To the design office,

We run goods traffic in hospitals, shops and light factories. Staff there push trolleys for hours, and the larger driverless trucks don't fit the corridors. We need a compact driverless robot that carries one 600 x 400 mm tote on a flat deck, finds its own way, and has a touch screen for staff. We expect to take 200 a year.

It must carry 80 kg, with the load's centre up to 250 mm above the deck and up to 70 mm off the tote's middle. The deck may stand no higher than 400 mm. Keep the robot within 800 x 500 mm and 1,050 mm tall, and let it turn round in a 1 m aisle. Two people lift it into a van, so 65 kg at most. The screen's middle should be at least 750 mm up.

It should reach 1 m/s and run 8 hours on a charge. Our chargers are for 25.6 V packs and give 29.2 V at 10 A. It should charge by hand or at a dock, and the battery must come out without taking off body covers.

Floors are dry vinyl or sealed concrete, with 5% ramps and with sills and dips up to 5 mm. It works indoors at 5 to 40 °C, among dust and people, and may not build up static charge. It has to meet ISO 3691-4, in reverse as well.

We aim at a works cost of 9,000 euros each, with no more than 15,000 euros of dedicated tooling in all. The maker is a general equipment builder with machining, sheet metal, welding and coating in house, and regular suppliers of castings, mouldings, extrusions, springs, printed parts and electronics.

Regards,
Head of Logistics Equipment

---

## What the tote and the ramp ask

The payload weighs 785 N. I budget 50 kg for the robot, but adding up the pieces gives an estimate near 57 kg, so I size the drive for 137 kg.

- 5% ramp: 137 x 9.81 x 0.05 = 67 N.
- Rolling, taken at 1.5%: 20 N.
- Setting off at 0.5 m/s²: 69 N.

Together that is 156 N at the floor. The tyres must also keep their grip, empty or full, with one wheel in a 5 mm dip.

## Layouts weighed at the size limits

| Choice | Alternative | Why it loses | Taken |
|---|---|---|---|
| Steering | Steered front wheel, fixed axle 100 mm from the rear | On 800 x 500 mm the front corner swings at √(700² + 250²) = 743 mm: a 1.49 m circle | Two driven wheels at mid-length, casters at the corners |
| Drive | Gearmotors about 150 mm long inboard of 44 mm tyres | With brakes (17) and arms (26), two units take 474 of 500 mm; 26 mm is left for covers, gaps and leads | Motors inside the wheels |
| Grip | Drive wheels on springs alone | Braking with 194 N at a friction of 0.4 needs 485 N on the tyres, 87% of the empty robot's 560 N | Rocking arms that share the payload, plus a light spring |
| Covers | Moulded shells | Large moulds break the 15,000 euro tooling limit | Cut, rolled and welded sheet |

The body comes out at 695 x 450 mm. Its deck, at 340 mm, leaves 609 x 422 mm behind the mast foot for the tote.

## Torque at the wheel

Each 165 mm wheel holds a direct-drive motor of 6.5 N m rated and 18 N m peak. Two give 2 x 6.5 / 0.0825 = 158 N, against 156 N needed. At 139 rpm the robot does 1.2 m/s.

The spring-applied brakes give 2 x 8 / 0.0825 = 194 N. They hold the ramp's 67 N and stop the full robot at 194 / 137 = 1.4 m/s².

A 6005 and a 6002 bearing lie on either side of the tyre's middle. At 258 N on a tyre the outer one carries about 168 N, far below its static rating of nearly 3 kN. The axle stands still, and its 15 mm bore takes the leads.

## Keeping the tyres down

Each arm pivots 140 mm ahead of its axle and carries a front caster at its nose. When that caster trails, it touches the floor 70 mm ahead of the pivot, so half its load is added to the tyre. A spring over the axle adds 111 N: 3.59 N/mm x (85 − 54) mm. With 80 kg aboard I estimate 258 N on each tyre.

The arm swings 4.5° each way, which moves the wheel 140 x sin 4.5° = 11 mm. Polyurethane buffers end the swing. Both arms turn on one 20 mm shaft in two dowelled blocks, and this keeps the wheels in line. The rear casters are fixed to the base.

## A steel box under an aluminium deck

A 3 mm steel base, two side frames and cross members are tabbed together and welded. Housings over the wheels and hoods over the front casters close the base's openings against dust.

The deck is 5 mm aluminium and weighs about 3.7 kg. In 3 mm steel it would weigh 6.5 kg, bend more, and be too thin for flush M6 heads.

## Seeing people, and being read by them

A lidar on the mast would look over low trolleys. It therefore looks out of a slot under the deck, 232 to 256 mm above the floor. That still misses a person lying down, for whom ISO 3691-4 lays a 200 mm cylinder on the floor. The lidar must sit at least 256 − 200 = 56 mm lower, where its slot needs the place of the sensor pods and the low front sensor. A small scanner watches the rear below the bumper, and pressure-sensitive edges wrap both ends. From 1.2 m/s, loaded and downhill, I estimate 1.48 m to stop, allowance included, against a protective field of 1.6 m. That is too close for an estimate: the stop must be measured, and the field lengthened if need be, as the lidar allows 3 m. Astern, at up to 0.3 m/s, I estimate 0.27 m against 0.35 m.

The mast stands upright at the front edge to leave the deck free. A head leaned back 26° would face up to someone standing in front, but it would hang over full-length loads taller than 350 mm, and an even load with its centre 250 mm up is 500 mm tall. The price is a screen that faces staff less well.

## Pieces for 200 robots a year

| Pieces | Material | Process, and what it asks of the shape |
|---|---|---|
| Base, frames, beams, webs, cover brackets | S235, 3 mm | Laser, press brake, weld; tabs and slots set frames, beams and pivot web in the jig |
| Wheel housings, caster hoods | DC01, 1.5 mm | Laser, fold; corners welded shut |
| Covers, mast skins | DC01, 1.5 mm; slot linings 1 mm | Laser, roll, weld; plain bends only |
| Rims, rear panel; mast foot | S235, 2 mm; 6 mm | Laser; the panel folded |
| Deck; electronics plates | 5052-H32, 5 mm; 3 mm | Laser; the deck countersunk |
| Swing arms, pivot blocks | 6061-T6 | Milled from plate; one arm shape serves both sides |
| Drums, wheel covers | 6061-T6 | Turned, both seats in one chucking |
| Axles; axle clamps | C45 | Turned, milled and ground; sawn and drilled |
| Pivot shaft | Hardened shaft steel | Turned and ground |
| Bumper channels | 6063-T6 | Extruded and bent: one small die |
| Sensor pods, fan duct, plug holder | PA12 | Powder printed, no tool |

The tooling limit also rules out die-cast arms. The main bought parts are the motors, brakes, encoders, tyres, casters, sensors, battery, drive and computer.

## Leads that move, and leads that part

Phase and encoder leads leave through the axle. With the brake's lead they curve freely to plugs under the base, so the arm's swing bends them gently. One wheel's motor, encoder and brake plugs can't be interchanged. The screen's cable runs down inside the mast. Covers have slack leads, so they can be drawn off before unplugging.

The 25.6 V, 30 Ah pack slides in level from the rear onto a blind-mate plug, behind a door with four screws.

## Order of building

1. Weld and coat the chassis, covers and mast.
2. Build wheels and arms on the shaft at the bench, with the springs standing in their pockets.
3. Press the chassis down on the springs until the blocks seat, and screw them up.
4. Fit electronics, rear panel, covers, bumpers, deck and mast; the battery goes in last.

For a wheel change, the robot is jacked, the motor and encoder plugs are parted, and the side cover and axle clamp come off. The wheel then comes out sideways.

## Check against the brief

| Target | Verdict |
|---|---|
| 600 x 400 mm tote, deck up to 400 mm | Met: 609 x 422 mm free, at 340 mm, and no less higher up, as the mast stands upright |
| 80 kg, centre 250 mm up and 70 mm off | To be tested; I estimate that the rear casters lift at 1.85 m/s² even at 300 and 80 mm, and the hardest stop, with rolling resistance, is (194 + 20) / 137 = 1.56 |
| 800 x 500 x 1,050 mm | Met: 695 x 450 x 935 mm |
| Turn in 1 m | Met: 2 x √(347.5² + 225²) = 828 mm |
| 65 kg | To be tested: 50 budgeted, 57 estimated |
| Screen's middle at 750 mm | Met: 845 mm |
| 1 m/s | Met: 1.2 m/s at rated motor speed |
| 8 hours, 25.6 V | To be tested: 768 Wh / 88 W = 8.7 h when new. Eight hours take 92% of the pack, so ageing calls for a larger one, or for a top-up charge if the buyer agrees |
| Charging by hand or dock | Met for 29.2 V at 10 A: socket (30 V, 15 A) and contact plates (relay 30 V, 20 A) at the rear |
| Battery out with covers on | Met: 140 x 135 mm, through 142 x 137 mm behind its own door |
| 5% ramp | Met: a steady climb takes 67 + 20 = 87 N of the 158 N rated pull, and holding takes 67 N of the 194 N of brake. Setting off uphill at 0.5 m/s² takes 156 N, nearly all of the rated pull, and a friction of 156 / (2 x 258) = 0.30 |
| 5 mm sills and dips | Wheel travel met as drawn: 11 mm; crossing to be tested with the taller buffers, which cut the droop |
| Dust, 5 to 40 °C | To be tested |
| Static charge | To be tested; the casters are antistatic, 10 megohm at most |
| ISO 3691-4 | Missed as drawn, by the lidar's height; the rest to be tested, and the rear scanner's PL d to be shown by its maker |
| 9,000 euros, 15,000 of tooling | Not costed, and both sums are due before release; served by sheet covers, milled arms and printed parts |

These points remain:

- Empty, the tyres skid in a full stop below a friction of about 0.6. At 0.4 they still slow it at 0.4 x (194 / 0.6) / 57 = 2.3 m/s², more than when full. Whether it keeps straight is open; if not, the brakes must close in stages.
- Empty, full braking astern briefly takes all weight off the front casters. From 0.3 m/s its centre can rise only 0.3² / (2 x 9.81) = 0.005 m, too little to topple it.
- Starting astern against a sill needs more grip than starting ahead. How much must still be worked out, and the springs changed if it is lacking.
- A push of some 46 N on the screen's head from behind tips the empty body onto its front buffers. These catch it only at 4.5°, when the screen has moved 790 x sin 4.5° = 62 mm. Staff will lean there, so taller front buffers must catch it sooner, yet leave the wheels enough droop for 5 mm dips, the foot of a 5% ramp and a wheel change.
- Four small outputs on the control board share one plug type. A swap switches the wrong load, and can make the dock contacts live away from the dock. They must get coded plugs, and each is tried at final test.

The model that follows doesn't have the lower lidar and the taller front buffers yet. The lidar first needs new places for the pods, the low front sensor and their leads; the buffers need a swing worked out together with the front casters, which the arms carry. Release waits until both are made, the lidar is tried on the lying cylinder, the mast is tried with a 500 mm load, the full robot's stop and the push that topples the empty one are measured, and works cost and tooling are added up.

design.py (build123d, millimetres) builds the pieces and their assembly, and ends with product, the parts list, where each made piece names the folder of its shop programs. Its other words: bodies: what moves as one, the first standing still; joins: how the copies of a body hold; joints: a tree, each at 0 in the pose drawn; stops: copies that meet at the end of a range; rolls: how it runs on the floor; springs: their two ends; cables: drawn only; order: each copy with the way it comes from, and how far; show: about six seconds of the product at work; along: threaded on before the wire is fixed; carries: the load of its use; yearly: how many are made in a year; spec: the ratings, loads, sizes and flows of such a product; drives: what moves each axis; tools: tool points with their payload. Part 1 of 3:

FILE: design.py
"""Compact autonomous transport robot for 80 kg: two hub drives on rocking arms, four casters, a lidar slot and a screen mast.

The front is toward -y and the robot's left side toward +x. Chassis and cover pieces are drawn about the floor under the body's middle.
"""

import math

from build123d import *


# Body
length, width, height = 695, 450, 935
half_w, half_l, corner_r = 215, 332, 45
skin, plate, weld_gap, seam = 1.5, 3, 0.1, 0.5
deck_z, deck_t, deck_inset = 340, 5, 4
top_z = deck_z - deck_t
skirt_z, skirt_y = 81, 133
base_z = 102
base_top = base_z + plate
inner_w, inner_l, inner_r = half_w - skin, half_l - skin, corner_r - skin
sides = (1, -1)
clear = {3: 3.4, 4: 4.5, 5: 5.5, 6: 6.6}
pitch = {3: 0.5, 4: 0.7, 5: 0.8, 6: 1, 8: 1.25, 22: 1}
clinch_hole = {3: 4.2, 4: 5.4, 5: 6.4, 6: 8.7}
sunk_head = 2.24  # ISO 10642, in diameters
# The deck's screws set the covers. These pass the base's flanges with 1 of play; M4 screws in wide holes draw their thin flanks home with under 100 N
cover_play, cover_hole = 1, 5.5

# Covers
hatch_y, hatch_half = 8, 93
front_end, rear_start = hatch_y - hatch_half - seam, hatch_y + hatch_half + seam
slot_low, slot_high, slot_end = 221, 270, -138
lining_t = 1
low_screw_z, high_screw_z = 129, 281
hatch_screws = [(hatch_y + s * 85, z) for s in sides for z in (low_screw_z, high_screw_z)]
front_screws = [(-213, low_screw_z), (-126, low_screw_z)]
rear_screws = [(133, low_screw_z), (223, low_screw_z)]
grille_z, grille_rings, grille_hole, grille_pitch = 226, 5, 4, 8
light_z, light_h, light_x, light_y = 315, 12, 132, 220
lens_t, lens_lap = 3, 4
led, holder_inset, holder_h, light_lead = (2.5, 10), 11, 24, 5
button_z, button_xs, panel_hole = 305, (-100, 0, 100), 22.3
key_notch = (3.2, 12.95)  # IEC 60947-5-1: keeps a turned knob's body from turning
legend_z, legend = 326, (32, 15, 0.5)
stop_y, stop_z, cup_d, cup_wall, cup_depth, cup_floor = 195, 232, 62, 2, 19, 2.5
antenna_y, antenna_z = 123, 294
pod_y, pod_z, pod_w, pod_h, pod_tilt = -162, 183, 64, 67, 7.5
pod_screw = (-245, 168)
flank = (58, 61, 14)
flank_screw = 20
eye_z, eye_x = 167, 10
rim_x, rim_y, rim_t, tongue_x, tongue_y = 183, 298, 2, 82, -323.5
rim_screws = [(s * x, y) for x, y in ((191, 193), (100, 308)) for s in sides]
low_screws = [spot for spot in front_screws + hatch_screws + rear_screws if spot[1] == low_screw_z]
deck_screws = [(s * 166, e * 143) for s in sides for e in sides]

# Rear panel, screwed from behind to ears of the frames, in a notch of the rear cover
rear_t, rear_half, rear_top, rear_lap, rear_wall_x, rear_lip = 2, 124, 325, 2.5, 148, 20
notch_screws = [(s * 134, low_screw_z) for s in sides]
door_half, door_top = 92, 252
door_screws = [(s * 83, z) for s in sides for z in (125, 225)]
charge_z, charge_block, contact, contact_x, contact_sunk = 289, (108, 44, 12), (30, 24, 6), 23, 3
charge_r, contact_r, stem_d, contact_tap = 6, 4, 10, 10
stem_l, lug_t, washer_t = charge_block[2] - contact_sunk + 0.1, 1, 1.2
charge_screws = [(s * 48, e * 13) for s in sides for e in sides]
switch_x, switch_z, socket_x, socket_z = 90, 289, 108, 200

# Bumpers
bumper_h, bumper_deep, bumper_end, bumper_r = 25, 18, 135, 45
bumper_x, bumper_y, bumper_z = width / 2 - bumper_deep, length / 2 - bumper_deep, base_z - bumper_h / 2
# The channel's flange reaches back behind its M5 screws, so a blow pulls them with only 1.3 times its force: 2.6 kN each, of 9, for 6 kN on three
channel_deep, flange_deep, flange_t, channel_in = 8, 24, 5, 14.5
groove_deep, groove_h, groove_barb, bumper_hollow = 4, 12, 0.8, 11
channel_screws = [(s * (bumper_x - channel_in), y) for s in sides for y in (-150, -250)] + [(x, channel_in - bumper_y) for x in range(-114, 115, 57)]

# Mast
foot_w, foot_l, foot_t, foot_y = 152, 44, 6, -303
mast_z = deck_z + foot_t
foot_screws = [(s * 66, foot_y + e * 11) for s in sides for e in sides]
# Upright, so that a full-length load 500 tall clears the head
mast_front, mast_deep = -322, 37
column_half, head_half, head_r = 56, 112, 14
flare_z, flare, flare_radii = 585, 20, (390, 505)
screen_down, bezel, screen_body, picture = 90, (174, 114, 2.5), (160, 100, 26), (154, 86, 1)
screen_screw, clamp_t, clamp_w, clamp_reach, trim_t, trim_squeeze = 50, 2, 50, 88, 3, 0.6
clamp_foot = trim_squeeze - trim_t - skin
lid, lid_opening = (206, 100), (184, 72)
lid_screws = [(s * 75, e * 44) for s in sides for e in sides]
head = Plane((0, mast_front, height), x_dir=(1, 0, 0), z_dir=(0, -1, 0))
screen_face = head.location * Pos(0, -screen_down)

# Chassis
frame_x, frame_y, frame_flange = 143, 296, 181
flange_x = inner_w - cover_play / 2
tail_y, tail_z, ear_x, ear_h, ear_zs, ear_float = 312, 298, 172, 26, (125, 275), 1.5
tail_screws = [(s * 160, z) for s in sides for z in ear_zs]
# Tabs set frames, beams, web and mast support in the welding jig; the holes for the nuts of deck and mast are drilled after welding
tab_deep, tab_play, tab_l = 2.5, 0.1, 20
frame_tab_ys, beam_tab_h, support_tab_z, web_tab_z = (-160, 190), 7, 305, 125
beam_w, beam_h, beam_screw_z = 40, 20, 321.5
beam_ys = (slot_end + skin + beam_w / 2, 230)
support_y, support_h = -256, 50
well_x, well_y, well_h, flange_top = 72, 87, 73.5, 141  # inside a wheel housing
well_top = base_top + well_h + skin
web_half, web_y, pivot_web_h = 80, well_y + skin + weld_gap, 40
hood, hood_x, hood_y = (103, 93, 23), 125.5, -226.5  # inside a caster hood
caster_x, caster_ys = 140, (-235, 250)
caster_spots = [(s * caster_x, y) for y in caster_ys for s in sides]
caster_d, caster_w, caster_trail, caster_top, caster_hole = 75, 25, 25, 66, 25
caster_holes = [(s * caster_hole, e * caster_hole) for s in sides for e in sides]
front_caster_screws, rear_caster_screws = ([(s * caster_x + u, y + v) for s in sides for u, v in caster_holes] for y in caster_ys)
lidar_y, lidar_z, lidar_body, lidar_play = -241, 166, (65, 70, 58), 1.5
lidar_screws = [(s * 22, e * 25) for s in sides for e in sides]
lidar_feet = [(s * 50, e * 22) for s in sides for e in sides]
battery, runner_h = (140, 235, 135), 4
battery_y, battery_top = web_y + plate + battery[1] / 2, base_top + battery[2]
guide_x, guide_l, guide_h = battery[0] / 2 + 1, 215, 15
drawer_z, drawer_nose, drawer_hood, drawer_screw = 145, (56, 22, 14), (64, 30, 25), 39
drawer_pin, drawer_pins = (6, 10), [(s * 16, 0) for s in sides]
pad, pad_t, pad_z = (120, 40), 6, 137
fan_size, fan_screw, fan_deep, speaker_deep = 80, 35.75, 25, 28  # 80 mm fan, holes 71.5 apart
fan_screws = [(s * fan_screw, e * fan_screw) for s in sides for e in sides]
duct_l, duct_wall, filter_d, filter_t, filter_seat = inner_w - frame_x - plate - fan_deep - seam, 2, 85, 10, 9
junction_screw, junction_y, junction_z = 40, -187, 305
edge_plug, cable_hole_ys, cable_hole_z = (180, 115), (-50, 65), 302
imu_y, imu_screw = -20, 20
converter_y, converter_z, converter_screw, converter_deep = -82, 245, 32, 28
converter_screws = [(converter_y, converter_z + s * converter_screw) for s in sides]
rail_l = 210  # top-hat rail EN 60715, 35 x 7.5
contactor_case, block_case, relay_case, resistor_case = (36, 85, 70), (30, 85, 54), (45, 99, 118), (17.5, 75, 54)
rail_xs = {"resistor": 95, "second": 66, "first": 28, "terminals": -7, "relay": -55}
plug_y, motor_plug, signal_plug = 120, (20, 70), (12, 60)
plug_xs = {"motor": 26, "encoder": 46, "brake": 62}
plug_screws = [(s * 20, e * 13) for s in sides for e in sides]
riser_x, riser_ys = 92, (190, 222)
risers = [*((riser_x, y) for y in riser_ys), (-riser_x, riser_ys[0])]
junction, stop_box, entry_h, stop_box_entries = (92, 24, 20), (110, 24, 36), 3, (-28, -14, 0, 14, 28)
scanner, scanner_y, scanner_screw, scanner_window = (110, 46, 42), 279, 61, 14

# Electronics plates
panel_y, panel_z, panel = 192, 212, (200, 190)
panel_screws = [(s * 92, e * 87) for s in sides for e in sides]
unit_up, unit_size = -45, (150, 97)
unit_screws = [(s * 65, e * 28) for s in sides for e in sides]
drive_deep, computer_deep, socket_up, socket_h, socket_proud = 31, 42, 28, 14, 22
drive_sockets, computer_sockets = {"logic": 123, "supply": 145, "left": riser_ys[0], "right": riser_ys[1], "signals": 252}, {"lidar": 207, "screen": 227, "router": 247}
fuse_spot, fuse_case, dock_relay_spot, dock_relay_case, small_screw = (-38, 66), (70, 30, 28), (-50, 30), (60, 36, 36), 20
small_screws = [(s * small_screw, 0) for s in sides]
board_spot, board, standoff_l = (-35, 46), (100, 70, 1.6), 8
board_holes = [(s * 45, e * 30) for s in sides for e in sides]
board_sockets = {"supply": (-33, -27), "computer": (-19, -27), "drive": (-3, -27), "relay": (10, -27), "dock": (21, -27), "fan": (32, -27),
                 "upper": (-25, 27), "lower": (-2, 27), "rear left": (17, 27), "rear right": (32, 27)}
router_spot, router_screw = (54, 46), 20

# Hub drive. Its z runs outward along the axle from the joint of drum and cover
wheel_d, tyre_w, hub_x = 165, 44, 137
axle_z = wheel_d / 2
drum_d, drum_lip_d, drum_lip, drum_l, drum_bore = 135, 139, 10, 52, 120
tyre_rib, tyre_rib_w, end_play = 2, 8, 0.2
tyre_rib_z = drum_lip + (tyre_w - tyre_rib_w) / 2
boss_d, boss_end, rotor_end, drum_step, drum_floor, end_cap = 44, 60, 41, 112, 46, (28, 4)
outer_bearing, inner_bearing = (15, 32, 9), (25, 47, 12)  # 6002-2RS and 6005-2RS
spigot, cover_t, cover_hub_d, cover_hub_end, hex_af, hex_end, cover_bore = 3, 5, 56, -14.5, 36, -27, 26
seal = (25, 32, 4)
inner_bearing_z = spigot - inner_bearing[2]
seal_z = inner_bearing_z - 1 - seal[2]
drum_screw_r, drum_screw_count, drum_tap, jack_d = 64.5, 6, 9, 5
axle_start, shank_d, axle_flats, collar_d, axle_bore, mandrel_d, mandrel_tap = -61, 24.9, 22, 33, 15, 8, 12
encoder_d, encoder_bore, encoder_t, encoder_sunk, encoder_gap = 66, 54, 3.5, 1, 0.5
encoder_seat, encoder_flat, encoder_end, encoder_head_t = 30, 14, 12, 2.5
encoder_z = spigot - encoder_sunk + encoder_t + encoder_gap
stator_seat, stator_start, stator_end, clip_t, clip_groove = 19.97, 26, 40, 1.2, 19
key_w, key_l, key_deep = 6, 12, 3.5  # DIN 6885 A
keyway_w = key_w - 0.02  # P9
key_z = (stator_start + stator_end) / 2
window_z, window_l, axle_bore_end = 15, 19, 22
phase_d, phase_x, signal_d, signal_x = 8, -2.2, 4, 4.8
phase_y, phase_z, cable_bend = -2.4, 20, 3.2  # the corner of the phase lead's bend; a cable's radius in diameters
sleeve_d, sleeve_l, sleeve_from = 9, 22, 35
hall_d, hall_x, hall_y, stator_web = 3, 18, -21, 31
brake_d, brake_l, brake_screw_r = 84, 17, 36
lever_z, lever_t, lever_l, lever_rest, lever_throw = 13.6, 2.8, 110, 5, 18

# Suspension
# Each swing arm rocks on the cross shaft, with its drive wheel behind and a front caster ahead, so the tyres' load grows with the payload.
# A preloaded spring over each axle keeps the tyre pressed down where a twisted floor takes the body's weight off that arm.
# The tyres follow a floor that lies 14 higher or lower than the casters. The pivot lies low, and so far ahead of the load that the springs can't lift the rear.
# The full load's centre lies within 80 of the deck's rated point and up to 300 above the deck. At the worst corner of this window the rear casters would lift
# at 1.85 m/s2 (2.15 at 200 above the deck), and the hardest stop gives 1.56. At rest the body stands level with 80 kg as far forward as y = -190.
arm_x, arm_t, pivot_y, pivot_z, swing = 91, 26, -140, 55, 4.5
block_y = -115  # midway between a pivot block's screws
pivot_web_y, droop = block_y - 4, -pivot_y * math.sin(math.radians(swing))
arm_face, pivot_drop = arm_x + arm_t / 2 - hub_x, pivot_z - axle_z
nose_top, nose_low, beam_top, beam_low, tail_top, tail_low, tail_end, eye_r = base_z - axle_z, -2.5, 8.5, -22, -8, -27, 112, 21  # from the axle
# The cap's four M5 screws are tightened to 4 N m. Their 16 kN bend it with 105 MPa and the hollow axle with 310 at most; 18 N m on the flats need 1.6 kN.
cap, cap_gap, cap_thread, cap_tap = (25, 50, 15), 0.5, 5, 17
cap_screws = [(s * 6.5, e * 18) for s in sides for e in sides]
carrier_t, carrier_screw_ys, arm_tap = 6, (-20, 0, 20), 12
buffer, buffer_stud = (20, 8), 8
buffer_spots = [(-170, beam_top), (100, tail_top)]
spring_d, spring_wire, spring_coils, spring_free, spring_play = 22, 2.4, 12.5, 85, 0.6
spring_bore, spring_pocket, spring_sunk, hump = spring_d - 2 * spring_wire, spring_d + spring_play, 4, brake_screw_r + 8
spring_seat_d, spring_seat_t, spring_seat_h, spring_seat_bore, spring_pilot, spring_nose = 25, 2, 10, 8.2, 3, 12
spring_low, spring_top = axle_z + hump - spring_sunk, well_top - skin - spring_seat_t
rail_screw = arm_x  # the rail's nuts centre the spring seats
bush, bush_flange = (20, 26, 12), (32, 3)
shaft_d, shaft_bore, shaft_half, shaft_play, thrust_washer = bush[0] - 0.04, 14, 114, 0.15, (20.2, 28, 2)
washer_x = arm_x + arm_t / 2 + bush_flange[1] + shaft_play
shaft_clip_x = washer_x + thrust_washer[2]
block_t, block_l, block_screw, block_tap, dowel, dowel_y, set_screw_l = 25, 70, 28, 15, (6, 14), 9, 10
block_x, dowel_deep = arm_x - arm_t / 2 - bush_flange[1] - shaft_play - block_t / 2, dowel[1] - plate
block_screws = [(s * block_x, block_y + e * block_screw) for s in sides for e in sides]
dowel_spots = [(s * block_x, block_y + dowel_y) for s in sides]

ON_FLOOR = (Align.CENTER, Align.CENTER, Align.MIN)
HANGING = (Align.CENTER, Align.CENTER, Align.MAX)
UP, DOWN, LEFT, RIGHT, FRONT, REAR = (0, 0, 1), (0, 0, -1), (1, 0, 0), (-1, 0, 0), (0, -1, 0), (0, 1, 0)


def facing(point, way):
    """A place whose z looks that way; on an upright face its y is up."""
    return Plane(point, x_dir=(1, 0, 0) if way[2] else (-way[1], way[0], 0), z_dir=way).location


def rounded(corners, radii, shift=0):
    """Lines and arcs through the corners, each inner one with its radius, moved to the left by shift."""
    points = [Vector(*c) for c in corners]
    ways = [(b - a).normalized() for a, b in zip(points, points[1:])]
    left = [Vector(-w.Y, w.X) for w in ways]
    edges, here = [], points[0] + left[0] * shift
    for k, radius in enumerate(radii):
        u, v = ways[k], ways[k + 1]
        turn = math.atan2(u.cross(v).Z, u.dot(v))
        corner = points[k + 1] + (left[k] + left[k + 1]) * (shift / (1 + u.dot(v)))
        reach = (radius - math.copysign(1, turn) * shift) * math.tan(abs(turn) / 2) if radius else 0
        edges.append(Edge.make_line(here, corner - u * reach))
        here = corner + v * reach
        if reach:
            edges.append(Edge.make_tangent_arc(corner - u * reach, u, here))
    return edges + [Edge.make_line(here, points[-1] + left[-1] * shift)]


def between(one, other):
    """The face between two paths that run side by side."""
    return Face(Wire([*one, Edge.make_line(one[-1] @ 1, other[-1] @ 1), *other, Edge.make_line(other[0] @ 0, one[0] @ 0)]))


def folded(corners, thickness, inside=None):
    """The section of a bent sheet that lies left of the path through the corners. Its bends have one thickness inside unless told."""
    turns = [(b[0] - a[0]) * (c[1] - b[1]) - (b[1] - a[1]) * (c[0] - b[0]) for a, b, c in zip(corners, corners[1:], corners[2:])]
    radii = [(inside or thickness) + thickness * (turn > 0) for turn in turns]
    return between(rounded(corners, radii), rounded(corners, radii, thickness))


def turned(outline):
    """A body of revolution about z from its (radius, z) outline."""
    with BuildPart() as body:
        with BuildSketch(Plane.XZ):
            with BuildLine():
                Polyline(*outline, close=True)
            make_face()
        revolve(axis=Axis.Z)
    return body.part


def holes(spots, d):
    """Circles to be cut from the sketch or the piece in hand."""
    with BuildSketch() as circles:
        with Locations(*spots):
            Circle(d / 2)
    return circles.sketch


def pierce(plane, *sketches, deep=500, both=True):
    """Cuts sketches through the piece in hand, square to a plane."""
    for sketch in sketches:
        extrude(plane * sketch, amount=deep, dir=plane.z_dir, both=both, mode=Mode.SUBTRACT)


def window(centre, w, h, r=0):
    with BuildSketch() as opening:
        with Locations(centre):
            RectangleRounded(w, h, r) if r else Rectangle(w, h)
    return opening.sketch


def span(u0, u1, v0, v1, r=0):
    return window(((u0 + u1) / 2, (v0 + v1) / 2), abs(u1 - u0), abs(v1 - v0), r)


def tab_slot(centre, w, h):
    return window(centre, w + 2 * tab_play, h + 2 * tab_play)


def tapped(d, deep):
    """A blind tapped hole from z = 0 down, with its core drilled three pitches further."""
    core, end = (d - pitch[d]) / 2, deep + 3 * pitch[d]
    return turned([(0, 0), (d / 2, 0), (d / 2, -deep), (core, -deep), (core, -end), (0, -end - core * math.tan(math.radians(20)))])


def perforation(centre, across, d, spacing):
    """A round field of holes in staggered rows."""
    rows = int(across / spacing)
    grid = [((i + j % 2 / 2) * spacing, j * spacing * math.sin(math.pi / 3)) for i in range(-rows, rows) for j in range(-rows, rows)]
    return holes(moved([spot for spot in grid if math.hypot(*spot) < (across - d) / 2], *centre), d)


def grille(centre):
    """Rings of holes round one in the middle."""
    with BuildSketch() as field:
        with Locations(centre):
            Circle(grille_hole / 2)
            for k in range(1, grille_rings + 1):
                with PolarLocations(k * grille_pitch, 8 * k):
                    Circle(grille_hole / 2)
    return field.sketch


def moved(spots, dx=0, dy=0):
    return [(x + dx, y + dy) for x, y in spots]


# ---------------------------------------------------------------- Covers and deck

def wrap(end, start):
    """The skin that wraps the front (end = -1) or the rear (1), with a light window round each corner."""
    with BuildPart() as cover:
        with BuildSketch(Plane.XY.offset(skirt_z)):
            add(folded([(end * half_w, start), (end * half_w, end * half_l), (-end * half_w, end * half_l), (-end * half_w, start)], skin, inner_r))
        extrude(amount=top_z - skirt_z, dir=UP)
        pierce(Plane.YZ, span(end * skirt_y, end * length, 0, base_z + seam))
        round_x, round_y = light_x + light_h / 2, light_y + light_h / 2
        pierce(Plane.XY.offset(light_z), *(span(s * round_x, s * width, end * round_y, end * length) for s in sides), deep=light_h / 2)
        pierce(Plane.YZ, holes([(end * round_y, light_z)], light_h))
        pierce(Plane.XZ, holes([(s * round_x, light_z) for s in sides], light_h))
    return cover.part


def make_front_cover():
    with BuildPart() as cover:
        add(wrap(-1, front_end))
        split(bisect_by=Plane.XY.offset(slot_high), keep=Keep.BOTTOM)
        pierce(Plane.YZ, span(slot_end, -length, slot_low, top_z), window((pod_y, pod_z), pod_w, pod_h, 2), holes(front_screws, cover_hole), holes([pod_screw], clear[4]))
        pierce(Plane.XZ, *(window((s * eye_x, eye_z), 9, 5, 2.4) for s in sides))
    return cover.part


def make_front_band():
    # The skin above the lidar slot is rolled by itself and butt-welded to the flanks, ground flush
    with BuildPart() as band:
        add(wrap(-1, front_end))
        split(bisect_by=Plane.XY.offset(slot_high), keep=Keep.TOP)
        pierce(Plane.XZ, holes([(x, button_z) for x in button_xs], panel_hole))
    return band.part


def make_rear_cover():
    with BuildPart() as cover:
        add(wrap(1, rear_start))
        pierce(Plane.YZ, holes([(stop_y, stop_z)], cup_d), holes([(antenna_y, antenna_z)], 6.5), holes(rear_screws, cover_hole))
        # Notch for the rear panel
        pierce(Plane.XZ, span(-rear_half, rear_half, 0, rear_top, 6), holes(notch_screws, cover_hole))
    return cover.part


def make_rear_panel():
    """Carries every switch, socket and contact of the rear, so that no power lead hangs on the cover. The battery slides in under its lip.
    Its four feet lie flat on the frames' ears, and their slots take up the frames' spacing."""
    lip_z, opening = battery_top + 2, guide_x + rear_t
    half = [(ear_x, tail_y + rear_t), (rear_wall_x, tail_y + rear_t), (rear_wall_x, inner_l)]
    cuts = [0, *(z + e * ear_h / 2 for z in ear_zs for e in (-1, 1)), top_z]
    with BuildPart() as wall:
        with BuildSketch(Plane.XY.offset(base_top)):
            add(folded(half + [(-x, y) for x, y in half[::-1]], rear_t))
        extrude(amount=tail_z - base_top, dir=UP)
        pierce(Plane.YZ, *(span(0, tail_y + 3 * rear_t, low, high) for low, high in zip(cuts[::2], cuts[1::2])))
        with BuildSketch(Plane.XZ.offset(-inner_l)):
            add(span(-rear_half - rear_lap, rear_half + rear_lap, socket_z, rear_top + rear_lap, 4))
        extrude(amount=rear_t)
        pierce(Plane.XZ, span(-opening, opening, 0, lip_z + 3 * rear_t))
        with BuildSketch(Plane.YZ):
            add(folded([(inner_l - rear_lip, lip_z), (inner_l, lip_z), (inner_l, door_top)], rear_t))
        extrude(amount=guide_x, both=True)
        pierce(Plane.XZ, holes([(switch_x, switch_z)], cup_d), holes([(s * socket_x, socket_z) for s in sides], panel_hole), window((0, charge_z), 84, 34, 5),
               holes(moved(charge_screws, 0, charge_z), clear[4]), holes(door_screws + notch_screws, clinch_hole[4]),
               span(socket_x - key_notch[1], socket_x, socket_z - key_notch[0] / 2, socket_z + key_notch[0] / 2))
        with BuildSketch(Plane.XZ):
            with Locations(*tail_screws):
                SlotCenterToCenter(2 * ear_float, clear[4])
        extrude(amount=-half_l, mode=Mode.SUBTRACT)
    return wall.part


def make_battery_door():
    """About the floor under its middle; z = 0 lies on the rear panel."""
    with BuildPart() as door:
        with BuildSketch():
            add(span(-door_half, door_half, base_top, door_top, 4))
            add(holes(door_screws, clear[4]), mode=Mode.SUBTRACT)
        extrude(amount=skin)
    return door.part


def lining(end, start):
    """The plan inside a cover, from y = start to its rounded end."""
    with BuildSketch() as plan:
        RectangleRounded(2 * (inner_w - weld_gap), 2 * (inner_l - weld_gap), inner_r - weld_gap)
        add(span(-width, width, start, end * length), mode=Mode.INTERSECT)
    return plan.sketch


def rim(end, start):
    with BuildPart() as flange:
        with BuildSketch(Plane.XY.offset(top_z - rim_t)):
            add(lining(end, start))
            RectangleRounded(2 * rim_x, 2 * rim_y, 5, mode=Mode.SUBTRACT)
            add(holes([(x, end * y) for x, y in rim_screws], clinch_hole[4]), mode=Mode.SUBTRACT)
        extrude(amount=rim_t)
    return flange.part


def make_front_rim():
    with BuildPart() as flange:
        add(rim(-1, front_end))
        pierce(Plane.XY, span(-tongue_x - 2, tongue_x + 2, tongue_y - 1, 0, 5))
    return flange.part


def make_rear_rim():
    return rim(1, rear_start)


def make_slot_floor():
    """Its notch is open to the rear, so that the front cover slides off past the lidar."""
    half = lidar_body[0] / 2 + lidar_play
    with BuildPart() as floor:
        with BuildSketch(Plane.YZ):
            add(folded([(-half_l, slot_low - lining_t), (slot_end + lining_t, slot_low - lining_t), (slot_end + lining_t, slot_high + lining_t)], lining_t))
        extrude(amount=half_w, both=True)
        extrude(lining(-1, 0), amount=top_z, mode=Mode.INTERSECT)
        pierce(Plane.XY, span(-half, half, lidar_y - lidar_body[1] / 2 - lidar_play, 0, 4))
    return floor.part


def make_slot_filler():
    """Hangs on the front cross beam, and closes the slot floor's notch behind the lidar."""
    start, ear = lidar_y + lidar_body[1] / 2 + lidar_play, junction_screw + 9
    with BuildPart() as filler:
        with BuildSketch(Plane.YZ):
            add(folded([(start, slot_low - skin), (slot_end + skin, slot_low - skin), (slot_end + skin, beam_screw_z)], skin))
        extrude(amount=lidar_body[0] / 2 + lidar_play - cover_play, both=True)
        with BuildSketch(Plane.XZ.offset(-slot_end - skin)):
            add(window((0, beam_screw_z), 2 * ear, 16, 3))
            add(holes([(s * junction_screw, beam_screw_z) for s in sides], clear[4]), mode=Mode.SUBTRACT)
        extrude(amount=skin)
    return filler.part


def make_slot_ceiling():
    with BuildPart() as ceiling:
        with BuildSketch(Plane.XY.offset(slot_high)):
            add(lining(-1, slot_end))
        extrude(amount=lining_t)
    return ceiling.part


def make_side_cover():
    """Drawn on the left side, about its own middle in y."""
    lip_z = top_z - 0.8
    with BuildPart() as cover:
        with BuildSketch(Plane.XZ):
            add(folded([(half_w, skirt_z), (half_w, lip_z), (half_w - 16, lip_z)], skin))
        extrude(amount=hatch_half, both=True)
        pierce(Plane.YZ, holes(moved(hatch_screws, -hatch_y), cover_hole), grille((0, grille_z)))
    return cover.part


def make_deck(countersunk=True):
    with BuildPart() as deck:
        with BuildSketch():
            RectangleRounded(2 * (half_w - deck_inset), 2 * (half_l - deck_inset), corner_r - deck_inset)
            add(holes(foot_screws, clear[6]), mode=Mode.SUBTRACT)
            add(holes([(0, foot_y)], 33), mode=Mode.SUBTRACT)
        extrude(amount=-deck_t)
        if countersunk:
            with Locations(*deck_screws):
                CounterSinkHole(clear[6] / 2, sunk_head * 6 / 2, counter_sink_angle=90)
            with Locations(*[(x, e * y) for x, y in rim_screws for e in sides]):
                CounterSinkHole(clear[4] / 2, sunk_head * 4 / 2, counter_sink_angle=90)
    return deck.part


def corner_strip(inset, thickness, lap, tall):
    """A strip behind the front left light window, about the window's middle in z."""
    with BuildPart() as strip:
        with BuildSketch():
            add(folded([(light_x - lap, inset - half_l), (half_w - inset, inset - half_l), (half_w - inset, lap - light_y)], thickness, corner_r - inset - thickness))
        extrude(amount=tall / 2, both=True)
    return strip.part


def make_lens():
    return corner_strip(skin, lens_t, lens_lap, light_h + 2 * lens_lap)


def make_light_holder():
    """Welded under the rim, behind the lens. The strip sticks on it and shines outward."""
    return corner_strip(holder_inset, skin, lens_lap, holder_h)


def make_led_strip():
    return corner_strip(holder_inset - led[0], led[0], 0, led[1])


def make_stop_cup():
    """Its rim lies on z = 0, against the inside of the cover."""
    r, deep = cup_d / 2, cup_depth - skin
    with BuildPart() as cup:
        add(turned([(r, 0), (r + cup_wall, 0), (r + cup_wall, 1 - deep - cup_floor), (r + cup_wall - 1, -deep - cup_floor),
                    (panel_hole / 2, -deep - cup_floor), (panel_hole / 2, -deep), (r - 1, -deep), (r, 1 - deep)]))
        pierce(Plane.XY, span(0, key_notch[1], -key_notch[0] / 2, key_notch[0] / 2))
    return cup.part


pod_face = Pos(0, 0, 0.5 + pod_h / 2 * math.tan(math.radians(pod_tilt))) * Rot(-pod_tilt, 0, 0)


def make_left_pod():
    """The wedge that tips the flank sensor upward; z = 0 is the outside of the cover, and its flange is bonded behind it."""
    anchor = (pod_screw[0] - pod_y, pod_screw[1] - pod_z)
    with BuildPart() as pod:
        with BuildSketch(Plane.XY.offset(20)):
            RectangleRounded(pod_w - 1, pod_h - 1, 2)
        extrude(amount=-50)
        split(bisect_by=Plane(pod_face), keep=Keep.BOTTOM)
        split(bisect_by=Plane(pod_face).offset(-flank[2] - 3), keep=Keep.TOP)
        with BuildSketch(Plane.XY.offset(-skin)):
            Rectangle(pod_w + 16, pod_h - 12)
            add(span(anchor[0] - 8, 0, anchor[1] - 9, anchor[1] + 9, 6))
        extrude(amount=-4)
        with Locations((*anchor, -skin)):
            Cylinder(6, 9, align=HANGING)
            Cylinder(2.5, 9, align=HANGING, mode=Mode.SUBTRACT)
        pierce(Plane(pod_face), window((0, 0), flank[0] + 0.6, flank[1] + 0.6, 1), deep=flank[2])
        pierce(Plane(pod_face), holes([(s * flank_screw, 0) for s in sides], clear[3]), holes([(0, -15)], 12))
    return pod.part


def make_right_pod():
    return mirror(make_left_pod(), Plane.YZ)


def make_charge_block():
    with BuildPart() as block:
        Box(*charge_block, align=ON_FLOOR)
        fillet(block.edges().filter_by(Axis.Z), charge_r)
        pierce(Plane.XY.offset(charge_block[2]), *(window((s * contact_x, 0), contact[0] + 0.2, contact[1] + 0.2, contact_r + 0.1) for s in sides), deep=contact_sunk)
        pierce(Plane.XY, holes([(s * contact_x, 0) for s in sides], stem_d + 0.2), holes(charge_screws, 4))
    return block.part


def make_contact():
    """Its stem stands just proud of the block's back, so the screw clamps the lug on brass alone."""
    with BuildPart() as shoe:
        Box(*contact, align=ON_FLOOR)
        fillet(shoe.edges().filter_by(Axis.Z), contact_r)
        Cylinder(stem_d / 2, stem_l, align=HANGING)
        with Locations(facing((0, 0, -stem_l), DOWN)):
            add(tapped(5, contact_tap), mode=Mode.SUBTRACT)
    return shoe.part


bumper_line = [(-bumper_x, -bumper_end), (-bumper_x, -bumper_y), (bumper_x, -bumper_y), (bumper_x, -bumper_end)], (bumper_r, bumper_r)


def along_bumper(section):
    """Sweeps a section (outward, up) round the front of the base."""
    path = Wire(rounded(*bumper_line))
    with BuildPart() as body:
        with BuildSketch(Plane(facing((-bumper_x, -bumper_end, 0), REAR))):
            add(section)
        sweep(path=path)
    return body.part


dovetail = [(0, -groove_h / 2), (-groove_deep, -groove_h / 2 - groove_barb), (-groove_deep, groove_h / 2 + groove_barb), (0, groove_h / 2)]
channel_section = [(0, -bumper_h / 2), *dovetail, (0, bumper_h / 2), (-channel_deep, bumper_h / 2), (-channel_deep, -bumper_h / 2)]


def make_bumper_channel():
    with BuildSketch() as section:
        Polygon(*channel_section, align=None)
    return along_bumper(section.sketch)


def make_bumper_flange():
    """Welded behind the channel along its top edge, and screwed to the base from below: the bumper comes off whole, and so frees the skirt of the cover behind it."""
    with BuildPart() as flange:
        with BuildSketch(Plane.XY.offset(bumper_h / 2 - flange_t)):
            add(between(*(rounded(*bumper_line, inset) for inset in (channel_deep + weld_gap, flange_deep))))
            add(holes(channel_screws, clear[5]), mode=Mode.SUBTRACT)
        extrude(amount=flange_t)
    return flange.part


def make_bumper():
    """A hollow sensing edge with a shoulder, a round nose and plugged ends; its foot snaps into the channel's dovetail."""
    with BuildSketch() as section:
        add(span(0, bumper_deep, 2.5 - bumper_h / 2, bumper_h / 2 - 2.5))
        fillet(section.vertices().group_by(Axis.X)[-1], 9)
        add(span(0, 9, -bumper_h / 2, bumper_h / 2))
        Polygon(*dovetail[::-1], align=None)
        add(holes([(bumper_deep / 2, 0)], bumper_hollow), mode=Mode.SUBTRACT)
    with BuildPart() as edge:
        add(along_bumper(section.sketch))
        with Locations(*[facing((s * (bumper_x + bumper_deep / 2), -bumper_end, 0), FRONT) for s in sides]):
            Cylinder(bumper_hollow / 2 + 1, 8, align=ON_FLOOR)
    return edge.part


# ---------------------------------------------------------------- Mast

def mast_outline(inset):
    """The mast as seen from the front, flaring from the column to the head, drawn out along y and capped square to the head."""
    waist = [(column_half, mast_z), (column_half, flare_z), (head_half, flare_z + (head_half - column_half) / math.tan(math.radians(flare))), (head_half, height + 100)]
    with BuildPart() as body:
        with BuildSketch(Plane.XZ.offset(-mast_front)):
            add(between(rounded(waist, flare_radii, inset), rounded([(-x, z) for x, z in waist], flare_radii, -inset)))
        extrude(amount=105, both=True)
        split(bisect_by=Plane(head.origin - head.y_dir * inset, z_dir=head.y_dir), keep=Keep.BOTTOM)
        fillet(body.edges().filter_by(Axis.Y).group_by(Axis.Z)[-1], head_r - inset)
    return body.part


def mast_sheet(y):
    """A flat sheet that fits within the band, with its front at y."""
    with BuildPart() as sheet:
        with BuildSketch(Plane.YZ):
            add(span(y, y + skin, mast_z, height))
        extrude(amount=head_half, both=True)
        add(mast_outline(skin + weld_gap), mode=Mode.INTERSECT)
    return sheet.part


def make_mast_band():
    with BuildPart() as band:
        with BuildSketch(Plane.YZ):
            add(span(mast_front, mast_front + mast_deep, mast_z, height + 5))
        extrude(amount=head_half + 5, both=True)
        add(mast_outline(0), mode=Mode.INTERSECT)
        add(mast_outline(skin), mode=Mode.SUBTRACT)
    return band.part


def make_mast_face():
    with BuildPart() as face:
        add(mast_sheet(mast_front))
        pierce(Plane(screen_face), window((0, 0), screen_body[0] + 1, screen_body[1] + 1, 2), deep=10)
    return face.part


def make_mast_back():
    with BuildPart() as back:
        add(mast_sheet(mast_front + mast_deep - skin))
        # Service opening
        pierce(Plane(screen_face).offset(-mast_deep), window((0, 0), *lid_opening, 4), holes(lid_screws, clinch_hole[3]), deep=10)
    return back.part


def make_mast_foot():
    with BuildPart() as foot:
        with BuildSketch():
            RectangleRounded(foot_w, foot_l, 7)
            Circle(12.5, mode=Mode.SUBTRACT)
            add(holes(moved(foot_screws, 0, -foot_y), clear[6]), mode=Mode.SUBTRACT)
        extrude(amount=foot_t)
    return foot.part


def make_mast_lid():
    with BuildPart() as cover:
        with BuildSketch():
            RectangleRounded(*lid, 6)
            add(holes(lid_screws, clear[3]), mode=Mode.SUBTRACT)
        extrude(amount=skin)
    return cover.part


def make_screen_clamp():
    """Screwed solid to the screen's back; the rubber trims on its legs are then squeezed against the mast's face, and draw the bezel home."""
    back = -screen_body[2] - clamp_t
    with BuildPart() as clamp:
        with BuildSketch(Plane.XZ):
            add(folded([(-clamp_reach, clamp_foot), (-clamp_reach, back), (clamp_reach, back), (clamp_reach, clamp_foot)], clamp_t))
        extrude(amount=clamp_w / 2, both=True)
        pierce(Plane.XY, holes([(s * screen_screw, 0) for s in sides], clear[4]))
    return clamp.part


# ---------------------------------------------------------------- Chassis

def make_base():
    with BuildPart() as base:
        with BuildSketch(Plane.XY.offset(base_z)):
            RectangleRounded(2 * (flange_x - 2 * plate), 2 * (half_l - 4), 38)
        extrude(amount=plate)
        # Flanges that take the covers' screws
        with BuildSketch(Plane.XZ.offset(-5)):
            add(folded([(-flange_x, flange_top), (-flange_x, base_z), (flange_x, base_z), (flange_x, flange_top)], plate))
        extrude(amount=233, both=True)
        pierce(Plane.YZ, holes(low_screws, clinch_hole[4]))
        # The wheel openings run out through the flanges: with the side cover off and the arm drooping, a wheel comes out sideways
        pierce(Plane.XY.offset(base_z), *(span(s * well_x, s * width, -well_y, well_y, skin) for s in sides), deep=10)
        pierce(Plane.YZ.offset(well_x), holes([(0, axle_z - droop)], wheel_d + 7), span(-67, 67, 0, top_z), both=False)
        pierce(Plane.YZ.offset(-well_x), holes([(0, axle_z - droop)], wheel_d + 7), span(-67, 67, 0, top_z), deep=-500, both=False)
        pierce(Plane.XY, *(window((s * hood_x, hood_y), *hood[:2], skin) for s in sides), holes(rear_caster_screws, clinch_hole[6]),
               holes(block_screws, clear[6]), holes(dowel_spots, dowel[0]), holes([(x, e * y) for x, y in channel_screws for e in sides], clinch_hole[5]),
               holes(moved(lidar_feet, 0, lidar_y) + [(s * junction_screw, junction_y) for s in sides], clinch_hole[4]),
               holes(moved(plug_screws, 0, plug_y) + [(s * scanner_screw, scanner_y) for s in sides], 4), holes([(s * imu_screw, imu_y) for s in sides], 3),
               holes([(edge_plug[0], e * edge_plug[1]) for e in sides], 10.2), holes(risers, 22),
               *(tab_slot((s * (frame_x + plate / 2), y), plate, tab_l) for s in sides for y in frame_tab_ys))
    return base.part


def open_box(w, l, h):
    """Thin sheet on z = 0, w x l x h inside. Its walls fold down from the roof and meet at the corners, where they are welded shut."""
    with BuildPart() as box:
        for plane, across, along in ((Plane.XZ, w, l), (Plane.YZ, l, w)):
            with BuildSketch(plane):
                add(folded([(-across / 2, 0), (-across / 2, h), (across / 2, h), (across / 2, 0)], skin))
            extrude(amount=along / 2 - skin, both=True)
            with BuildSketch(plane):
                add([span(s * across / 2, s * (across / 2 + skin), 0, h - 2 * skin) for s in sides])
            extrude(amount=along / 2 - 2 * weld_gap, both=True)
    return box.part


def make_wheel_housing():
    """Drawn on the left side. It shuts the wheel off from the electrics, and braces the frame; the side cover closes it."""
    with BuildPart() as well:
        with Locations((well_x + half_w / 2, 0, base_top)):
            add(open_box(half_w, 2 * well_y, well_h))
        split(bisect_by=Plane.YZ.offset(inner_w - seam), keep=Keep.BOTTOM)
        pierce(Plane.XZ, span(flange_x - plate - weld_gap, width, 0, flange_top + seam), span(flange_x - 2 * plate, width, 0, base_top + plate))
        pierce(Plane.XY, holes([(rail_screw, 0)], clinch_hole[4]))
    return well.part


def make_caster_hood():
    return open_box(*hood)


def make_cross_web():
    """Ties the housings together at the rear; it stops the battery and carries its plug."""
    with BuildPart() as web:
        with BuildSketch():
            add(span(-web_half, web_half, base_top, base_top + well_h - skin))
            add(window((0, drawer_z), drawer_nose[0] + 2, drawer_nose[1] + 2, 3), mode=Mode.SUBTRACT)
            add(holes([(s * drawer_screw, drawer_z) for s in sides], 4), mode=Mode.SUBTRACT)
        extrude(amount=plate)
    return web.part


def make_pivot_web():
    """Stands on the base over the pivot blocks, and leads their load into the frames."""
    with BuildPart() as web:
        with BuildSketch():
            add(span(-frame_x, frame_x, base_top, base_top + pivot_web_h))
            add(window((0, web_tab_z), 2 * (frame_x + tab_deep), tab_l))
        extrude(amount=plate)
    return web.part


def side_frame():
    """The left inner frame: it straddles wheel housing and caster hood, and its nose reaches over the lidar slot to carry the mast."""
    room = skin + weld_gap
    with BuildPart() as frame:
        with BuildSketch(Plane.XZ):
            add(folded([(frame_flange, top_z), (frame_x, top_z), (frame_x, base_top)], plate))
        extrude(amount=frame_y, both=True)
        with BuildSketch(Plane.YZ.offset(frame_x)):
            add(span(frame_y, tail_y - 3 * plate, base_top, tail_z))
            add([window((y, base_top), tab_l, 2 * tab_deep) for y in frame_tab_ys])
        extrude(amount=plate)
        # Ears for the rear panel; the rear cover's stop button passes between them
        with BuildSketch(*[Plane.XY.offset(z) for z in ear_zs]):
            add(folded([(ear_x, tail_y), (frame_x, tail_y), (frame_x, frame_y)], plate))
        extrude(amount=ear_h / 2, both=True)
        pierce(Plane.XZ, holes(tail_screws, clinch_hole[4]))
        pierce(Plane.YZ, tab_slot((pivot_web_y - plate / 2, web_tab_z), plate, tab_l), tab_slot((support_y - plate / 2, support_tab_z), plate, tab_l),
               *(tab_slot((y + e * (beam_w - plate) / 2, top_z - beam_h + beam_tab_h / 2), plate, beam_tab_h) for y in beam_ys for e in sides))
        pierce(Plane.YZ, span(slot_end + 8, -length, slot_low - 5, slot_high + 6, 8), span(-web_y, web_y, 0, well_top + weld_gap, 2 * skin),
               window((hood_y, base_top), hood[1] + 2 * room, 2 * (hood[2] + room), 2 * skin),
               window((panel_y, panel_z), panel[0] - 32, panel[1] - 32, 10), span(-275, -135, 146, 196, 12), holes([(y, cable_hole_z) for y in cable_hole_ys], 22),
               holes(moved(panel_screws, panel_y, panel_z) + moved(fan_screws, hatch_y, grille_z), clinch_hole[4]))
        pierce(Plane.XY, holes(deck_screws, clinch_hole[6]))
    return frame.part


def make_left_frame():
    with BuildPart() as frame:
        add(side_frame())
        pierce(Plane.YZ, holes(converter_screws, clinch_hole[4]), holes([(hatch_y, grille_z)], fan_size - 4))
    return frame.part


def make_right_frame():
    with BuildPart() as frame:
        add(mirror(side_frame(), Plane.YZ))
        pierce(Plane.YZ, perforation((hatch_y, grille_z), fan_size + 2, 9, 12), window((converter_y + 5, grille_z), 60, 68, 10))
    return frame.part


def make_cross_beam():
    with BuildPart() as beam:
        with BuildSketch(Plane.YZ):
            add(folded([(beam_w / 2, -beam_h), (beam_w / 2, 0), (-beam_w / 2, 0), (-beam_w / 2, -beam_h)], plate))
        extrude(amount=frame_x, both=True)
        with Locations(*[(0, e * (beam_w - plate) / 2, -beam_h) for e in sides]):
            Box(2 * (frame_x + tab_deep), plate, beam_tab_h, align=ON_FLOOR)
        pierce(Plane.XZ, holes([(s * junction_screw, beam_screw_z - top_z) for s in sides], 4), both=False)
    return beam.part


def make_mast_support():
    with BuildPart() as support:
        with BuildSketch(Plane.YZ):
            add(folded([(support_y, top_z - support_h), (support_y, top_z), (-frame_y, top_z)], plate))
        extrude(amount=frame_x, both=True)
        with Locations((0, support_y - plate / 2, support_tab_z)):
            Box(2 * (frame_x + tab_deep), plate, tab_l)
        with BuildSketch(Plane.XY.offset(top_z)):
            add(span(-tongue_x, tongue_x, tongue_y, 10 - frame_y, 4))
        extrude(amount=-plate)
        pierce(Plane.XY, holes(foot_screws, clinch_hole[6]), holes([(0, foot_y)], 22))
        pierce(Plane.XZ, holes([(s * junction_screw, junction_z) for s in sides], clinch_hole[4]))
    return support.part


def make_cover_bracket():
    """Its origin is the screw's hole on the inside of the cover; x runs toward the side cover's middle."""
    with BuildPart() as bracket:
        with BuildSketch(Plane.XZ):
            add(folded([(10, 0), (-18, 0), (-18, frame_x + plate - inner_w)], plate))
        extrude(amount=14, both=True)
        pierce(Plane.XY, holes([(0, 0)], clinch_hole[4]))
    return bracket.part

def make_battery_guide():
    with BuildPart() as bar:
        Box(guide_l, plate, guide_h, align=ON_FLOOR)
    return bar.part


def make_lidar_bracket():
    half, lip_z = lidar_body[0] / 2 + 4.5, base_top + plate
    with BuildPart() as bracket:
        with BuildSketch(Plane.XZ):
            add(folded([(half + 22, lip_z), (half, lip_z), (half, lidar_z), (-half, lidar_z), (-half, lip_z), (-half - 22, lip_z)], plate, inside=4))
        extrude(amount=lidar_body[1] / 2, both=True)
        pierce(Plane.XY, holes(lidar_screws, clear[3]), holes(lidar_feet, clear[4]))
    return bracket.part


def make_battery_pad():
    """On the door; it presses the pack home on its plug."""
    with BuildPart() as cushion:
        with BuildSketch():
            RectangleRounded(*pad, 4)
        extrude(amount=-pad_t)
    return cushion.part


def make_fan_duct():
    """Leads from the grille to the fan, with a seat for the filter mat; its bars keep the mat and fingers out of the blades."""
    throat, mouth, seat_z = fan_size / 2 - duct_wall, filter_d / 2, duct_l - filter_seat
    with BuildPart() as duct:
        with BuildSketch():
            RectangleRounded(fan_size, fan_size, 4)
            Circle(throat, mode=Mode.SUBTRACT)
            add(holes(fan_screws, clear[4]), mode=Mode.SUBTRACT)
        extrude(amount=plate)
        add(turned([(throat, plate), (throat + duct_wall - 0.5, plate), (mouth + duct_wall, seat_z - duct_wall), (mouth + duct_wall, duct_l), (mouth, duct_l),
                    (mouth, seat_z), (mouth - duct_wall, seat_z)]))
        with BuildSketch(Plane.XY.offset(seat_z)):
            with GridLocations(11, 0, 7, 1):
                Rectangle(duct_wall, filter_d)
            Circle(mouth - 1, mode=Mode.INTERSECT)
        extrude(amount=-plate)
    return duct.part


def make_plug_holder():
    """Hangs under the base, and clips the plugs of both motors, encoders and brakes."""
    clips = [(s * x, (motor_plug if name == "motor" else signal_plug)[0]) for name, x in plug_xs.items() for s in sides]
    drop, wall, barb = axle_z - base_z, 1.5, 0.5
    with BuildPart() as holder:
        with BuildSketch(Plane.XZ):
            for x, d in clips:
                add(span(x - 3, x + 3, drop, 0))
                add(holes([(x, drop)], d + 2 * wall))
            for x, d in clips:
                add(holes([(x, drop)], d), mode=Mode.SUBTRACT)
                add(window((x, drop - d / 2), d - 2 * barb, d), mode=Mode.SUBTRACT)
        extrude(amount=6, both=True)
        with BuildSketch():
            RectangleRounded(2 * (plug_xs["brake"] + 8), 38, 4)
            add(holes(plug_screws, clear[4]), mode=Mode.SUBTRACT)
        extrude(amount=-plate)
    return holder.part


def electronics_plate(*patterns):
    with BuildPart() as sheet:
        with BuildSketch():
            RectangleRounded(*panel, 5)
            for spots, d in ((panel_screws, clear[4]), (moved(unit_screws, 0, unit_up), clear[4]), *patterns):
                add(holes(spots, d), mode=Mode.SUBTRACT)
        extrude(amount=-plate)
    return sheet.part


def make_power_plate():
    return electronics_plate((moved(small_screws, *fuse_spot) + moved(small_screws, *dock_relay_spot), clear[4]))


def make_control_plate():
    return electronics_plate((moved(board_holes, *board_spot), clinch_hole[3]), (moved([(0, s * router_screw) for s in sides], *router_spot), clear[4]))


def make_io_board():
    with BuildPart() as pcb:
        with BuildSketch():
            Rectangle(*board[:2])
            add(holes(board_holes, 3.2), mode=Mode.SUBTRACT)
        extrude(amount=board[2])
    return pcb.part


# ---------------------------------------------------------------- Hub drive and suspension

lead = 0.5
outer_seat, inner_seat = (bearing[1] / 2 - 0.01 for bearing in (outer_bearing, inner_bearing))  # N7
# The outer rings turn with the load and are pressed in first; the axle stands still, and slides into the inner rings
outer_journal, inner_journal = (bearing[0] / 2 - 0.006 for bearing in (outer_bearing, inner_bearing))  # g6
axle_end = drum_floor + outer_bearing[2]
drum_outside = [(boss_d / 2 - 1, boss_end), (boss_d / 2, boss_end - 1), (boss_d / 2, drum_l), (drum_d / 2 - 1, drum_l), (drum_d / 2, drum_l - 1),
                (drum_d / 2, drum_lip), (drum_lip_d / 2, drum_lip), (drum_lip_d / 2, 0)]
drum_inside = [(drum_bore / 2 + lead, 0), (drum_bore / 2, lead), (drum_bore / 2, rotor_end), (drum_step / 2, rotor_end), (drum_step / 2, drum_floor),
               (outer_seat + lead, drum_floor), (outer_seat, drum_floor + lead), (outer_seat, axle_end + end_play), (end_cap[0] / 2, axle_end + end_play)]
drum_mouth = [(end_cap[0] / 2, boss_end - lead), (end_cap[0] / 2 + lead, boss_end)]
spigot_r, hex_blank, recess_r, recess_z = drum_bore / 2 - 0.05, 21.5, encoder_d / 2 + 0.02, spigot - encoder_sunk
cover_inside = [(recess_r + 0.3, spigot), (recess_r, spigot - 0.3), (recess_r, recess_z), (inner_seat + lead, recess_z), (inner_seat, recess_z - lead), (inner_seat, inner_bearing_z),
                (inner_seat - 3, inner_bearing_z), (inner_seat - 3, seal_z + seal[2]),
                (seal[1] / 2 + 0.3, seal_z + seal[2]), (seal[1] / 2, seal_z + seal[2] - 0.3), (seal[1] / 2, seal_z), (cover_bore / 2, seal_z), (cover_bore / 2, hex_end)]
cover_back = [(hex_af / 2 - 1, hex_end), (hex_blank, hex_end + hex_blank - hex_af / 2 + 1), (hex_blank, cover_hub_end), (cover_hub_d / 2, cover_hub_end),
              (cover_hub_d / 2, -cover_t), (drum_lip_d / 2, -cover_t)]
cover_front = [(drum_lip_d / 2, 0), (spigot_r, 0), (spigot_r, spigot - lead), (spigot_r - lead, spigot)]
axle_inboard = [(shank_d / 2 - 1, axle_start), (shank_d / 2, axle_start + 1), (shank_d / 2, inner_bearing_z - 1), (inner_journal, inner_bearing_z), (inner_journal, spigot),
                (encoder_seat / 2 - lead, spigot), (encoder_seat / 2, spigot + lead), (encoder_seat / 2, encoder_end), (collar_d / 2, encoder_end)]
axle_outboard = [(collar_d / 2, stator_start), (stator_seat / 2, stator_start), (stator_seat / 2, drum_floor - lead), (stator_seat / 2 - lead, drum_floor),
                 (outer_journal, drum_floor), (outer_journal, axle_end - lead), (outer_journal - lead, axle_end)]


def on_circle(r, angles):
    return [(r * math.cos(math.radians(a)), r * math.sin(math.radians(a))) for a in angles]


drum_screws, jack_holes = on_circle(drum_screw_r, range(0, 360, 360 // drum_screw_count)), on_circle(drum_screw_r, range(30, 360, 120))
brake_holes = on_circle(brake_screw_r, range(30, 360, 60))
brake_screws = brake_holes[:3]  # the arm covers the upper three


def make_drum():
    """Bored right through: a 15 mm mandrel, screwed on the axle's end, guides it over the stator before the magnets begin to pull."""
    with BuildPart() as drum:
        add(turned(drum_outside + drum_inside + drum_mouth))
        add(ring(drum_d - 2 * tyre_rib, drum_lip_d, tyre_rib_w, tyre_rib_z), mode=Mode.SUBTRACT)
        with Locations(*[facing((x, y, 0), DOWN) for x, y in drum_screws]):
            add(tapped(4, drum_tap), mode=Mode.SUBTRACT)
    return drum.part


def make_wheel_cover():
    """Carries the inboard bearing, the seal and the encoder's ring; its hexagon drives the brake disc. Jacking screws let the drum on and lift it off."""
    with BuildPart() as cover:
        add(turned(cover_inside + cover_back + cover_front))
        with BuildSketch(Plane.XY.offset(hex_end)):
            Circle(cover_hub_d / 2)
            RegularPolygon(hex_af / 2, 6, major_radius=False, mode=Mode.SUBTRACT)
        extrude(amount=cover_hub_end - hex_end, mode=Mode.SUBTRACT)
        pierce(Plane.XY, holes(drum_screws, clear[4]), holes(jack_holes, jack_d))
    return cover.part


def make_axle():
    """Stands still in the arm's clamp. The leads run through its bore and rise through the window to stator and encoder, whose head has a shoulder and a flat."""
    bore = [(0, axle_bore_end + axle_bore / 2 * math.tan(math.radians(20))), (axle_bore / 2, axle_bore_end), (axle_bore / 2, axle_start + 1), (axle_bore / 2 + 1, axle_start)]
    with BuildPart() as axle:
        add(turned(axle_inboard + axle_outboard + [(0, axle_end)] + bore))
        add(ring(clip_groove, collar_d, clip_t + 0.1, stator_end), mode=Mode.SUBTRACT)
        with Locations(*[(0, s * (axle_flats + 10) / 2, axle_start) for s in sides]):
            Box(collar_d, 10, arm_face - axle_start, align=ON_FLOOR, mode=Mode.SUBTRACT)
        with Locations((0, -encoder_flat - 5, spigot)):
            Box(collar_d, 10, encoder_end - spigot, align=ON_FLOOR, mode=Mode.SUBTRACT)
        with Locations((0, 0, axle_end)):
            add(tapped(mandrel_d, mandrel_tap), mode=Mode.SUBTRACT)
        with BuildSketch(Plane.XZ):
            with Locations((0, window_z)):
                SlotOverall(window_l, axle_bore, rotation=90)
        extrude(amount=-collar_d, mode=Mode.SUBTRACT)
        with BuildSketch(Plane.XZ.offset(stator_seat / 2 - key_deep)):
            with Locations((0, key_z)):
                SlotOverall(key_l, keyway_w, rotation=90)
        extrude(amount=collar_d, mode=Mode.SUBTRACT)
    return axle.part


clamp_half, clamp_top, clamp_seat = shank_d / 2 + 0.1, axle_flats / 2, cap_gap - axle_flats / 2
nose_end, eye_low = caster_ys[0] - caster_top / 2 + 2, pivot_drop - eye_r
arm_corners = [((clamp_half, clamp_seat), 0), ((32, clamp_seat), 8), ((50, tail_low), 10), ((tail_end, tail_low), 2), ((tail_end, tail_top), 2), ((62, tail_top), 16),
               ((26, hump), 16), ((-26, hump), 16), ((-60, beam_top), 20), ((-184, beam_top), 10), ((-198, nose_top), 4), ((nose_end, nose_top), 2), ((nose_end, nose_low), 8),
               ((-206, nose_low), 20), ((-178, beam_low), 30), ((pivot_y - 17, eye_low), 18), ((pivot_y + 17, eye_low), 18),
               ((pivot_y + 28, beam_low), 16), ((-46, beam_low), 10), ((-32, clamp_seat), 8),
               ((-clamp_half, clamp_seat), 0), ((-clamp_half, clamp_top), 6), ((clamp_half, clamp_top), 6), ((clamp_half, clamp_seat), 0)]
arm_threads = [(0, caster_ys[0] + y, nose_top) for y in carrier_screw_ys] + [(0, y, z) for y, z in buffer_spots]


def arm_outline():
    return Face(Wire(rounded([c for c, _ in arm_corners], [r for _, r in arm_corners[1:-1]])))


def make_swing_arm():
    """Its origin is the axle's middle; the same piece serves both sides. The spring stands in a pocket of its hump."""
    with BuildPart() as arm:
        with BuildSketch(Plane.YZ):
            add(arm_outline())
            add(holes([(pivot_y, pivot_drop)], bush[1]), mode=Mode.SUBTRACT)
            add(holes(brake_screws, clear[4]), mode=Mode.SUBTRACT)
        extrude(amount=arm_t / 2, both=True)
        with Locations(*[facing((s * arm_t / 2, pivot_y, pivot_drop), (s, 0, 0)) for s in sides]):
            add(lead_in(bush[1]), mode=Mode.SUBTRACT)
        with Locations(*arm_threads):
            add(tapped(6, arm_tap), mode=Mode.SUBTRACT)
        with Locations(*[facing((x, y, clamp_seat), DOWN) for x, y in cap_screws]):
            add(tapped(cap_thread, cap_tap), mode=Mode.SUBTRACT)
        with Locations((0, 0, hump)):
            Cylinder(spring_pocket / 2, spring_sunk, align=HANGING, mode=Mode.SUBTRACT)
            add(lead_in(spring_pocket), mode=Mode.SUBTRACT)
    return arm.part


def lead_in(d):
    return turned([(0, 0), (d / 2 + lead, 0), (d / 2, -lead), (0, -lead)])


def make_arm_spring():
    """A compression spring with closed and ground ends, at its fitted length."""
    with BuildPart() as spring:
        Cylinder(spring_d / 2, spring_top - spring_low, align=ON_FLOOR)
        Hole(spring_bore / 2)
    return spring.part


pilot_r = (spring_bore - spring_play) / 2
spring_seat_outside = [(spring_nose / 2, spring_seat_h), (pilot_r, spring_seat_t + spring_pilot), (pilot_r, spring_seat_t), (spring_seat_d / 2, spring_seat_t), (spring_seat_d / 2, 0)]


def make_spring_seat():
    """Welded under the wheel housing's roof, which is z = 0, round the rail's nut. Its cone leads the spring on as the drive goes in."""
    with BuildPart() as seat:
        add(turned(spring_seat_outside + [(0, 0), (0, spring_seat_h)]))
        Hole(spring_seat_bore / 2)
        with Locations(facing((0, 0, 0), DOWN)):
            add(lead_in(spring_seat_bore), mode=Mode.SUBTRACT)
    return seat.part


def make_axle_clamp():
    with BuildPart() as clamp:
        Box(*cap, align=HANGING)
        pierce(Plane.XY, holes(cap_screws, clear[cap_thread]))
    return clamp.part


def make_caster_carrier():
    """Lies on the arm's nose and reaches out over a front caster, which is its origin."""
    with BuildPart() as carrier:
        with BuildSketch():
            add(span(arm_x - arm_t / 2 - caster_x, caster_top / 2, -caster_top / 2, caster_top / 2, 5))
            Circle(17, mode=Mode.SUBTRACT)
            add(holes(caster_holes, 6), mode=Mode.SUBTRACT)
            add(holes([(arm_x - caster_x, y) for y in carrier_screw_ys], clear[6]), mode=Mode.SUBTRACT)
        extrude(amount=carrier_t)
    return carrier.part


block_top, block_back = base_z - pivot_z, block_y - pivot_y
block_end = block_back + block_l / 2
block_corners = [((0, -eye_r), 0), ((18, -eye_r), 16), ((block_end, block_top - 22), 20), ((block_end, block_top), 1), ((-eye_r, block_top), 1),
                 ((-eye_r, -eye_r), 16), ((0, -eye_r), 0)]
block_threads, block_dowel = [(0, block_back + e * block_screw, block_top) for e in sides], (0, block_back + dowel_y, block_top)


def block_outline():
    return Face(Wire(rounded([c for c, _ in block_corners], [r for _, r in block_corners[1:-1]])))


def make_pivot_block():
    """Hangs under the base, about the shaft. The dowels of the two blocks set the shaft square, and the shaft keeps both wheels in line."""
    with BuildPart() as block:
        with BuildSketch(Plane.YZ):
            add(block_outline())
            Circle(bush[0] / 2, mode=Mode.SUBTRACT)
        extrude(amount=block_t / 2, both=True)
        with Locations(*[facing((s * block_t / 2, 0, 0), (s, 0, 0)) for s in sides]):
            add(lead_in(bush[0]), mode=Mode.SUBTRACT)
        with Locations(*block_threads):
            add(tapped(6, block_tap), mode=Mode.SUBTRACT)
        with Locations(block_dowel):
            Cylinder(dowel[0] / 2, dowel_deep + 1, align=HANGING, mode=Mode.SUBTRACT)
        Cylinder(3, eye_r, align=HANGING, mode=Mode.SUBTRACT)
    return block.part


def make_pivot_shaft():
    with BuildPart() as shaft:
        Cylinder(shaft_d / 2, 2 * shaft_half)
        chamfer(shaft.edges().filter_by(GeomType.CIRCLE), 1)
        Hole(shaft_bore / 2)
        add([ring(clip_groove, 2 * shaft_d, clip_t + 0.1, z) for z in (shaft_clip_x, -shaft_clip_x - clip_t - 0.1)], mode=Mode.SUBTRACT)
    return shaft.part


# ---------------------------------------------------------------- Bought units

def ring(bore, outside, long, start=0):
    return turned([(bore / 2, start), (outside / 2, start), (outside / 2, start + long), (bore / 2, start + long)])
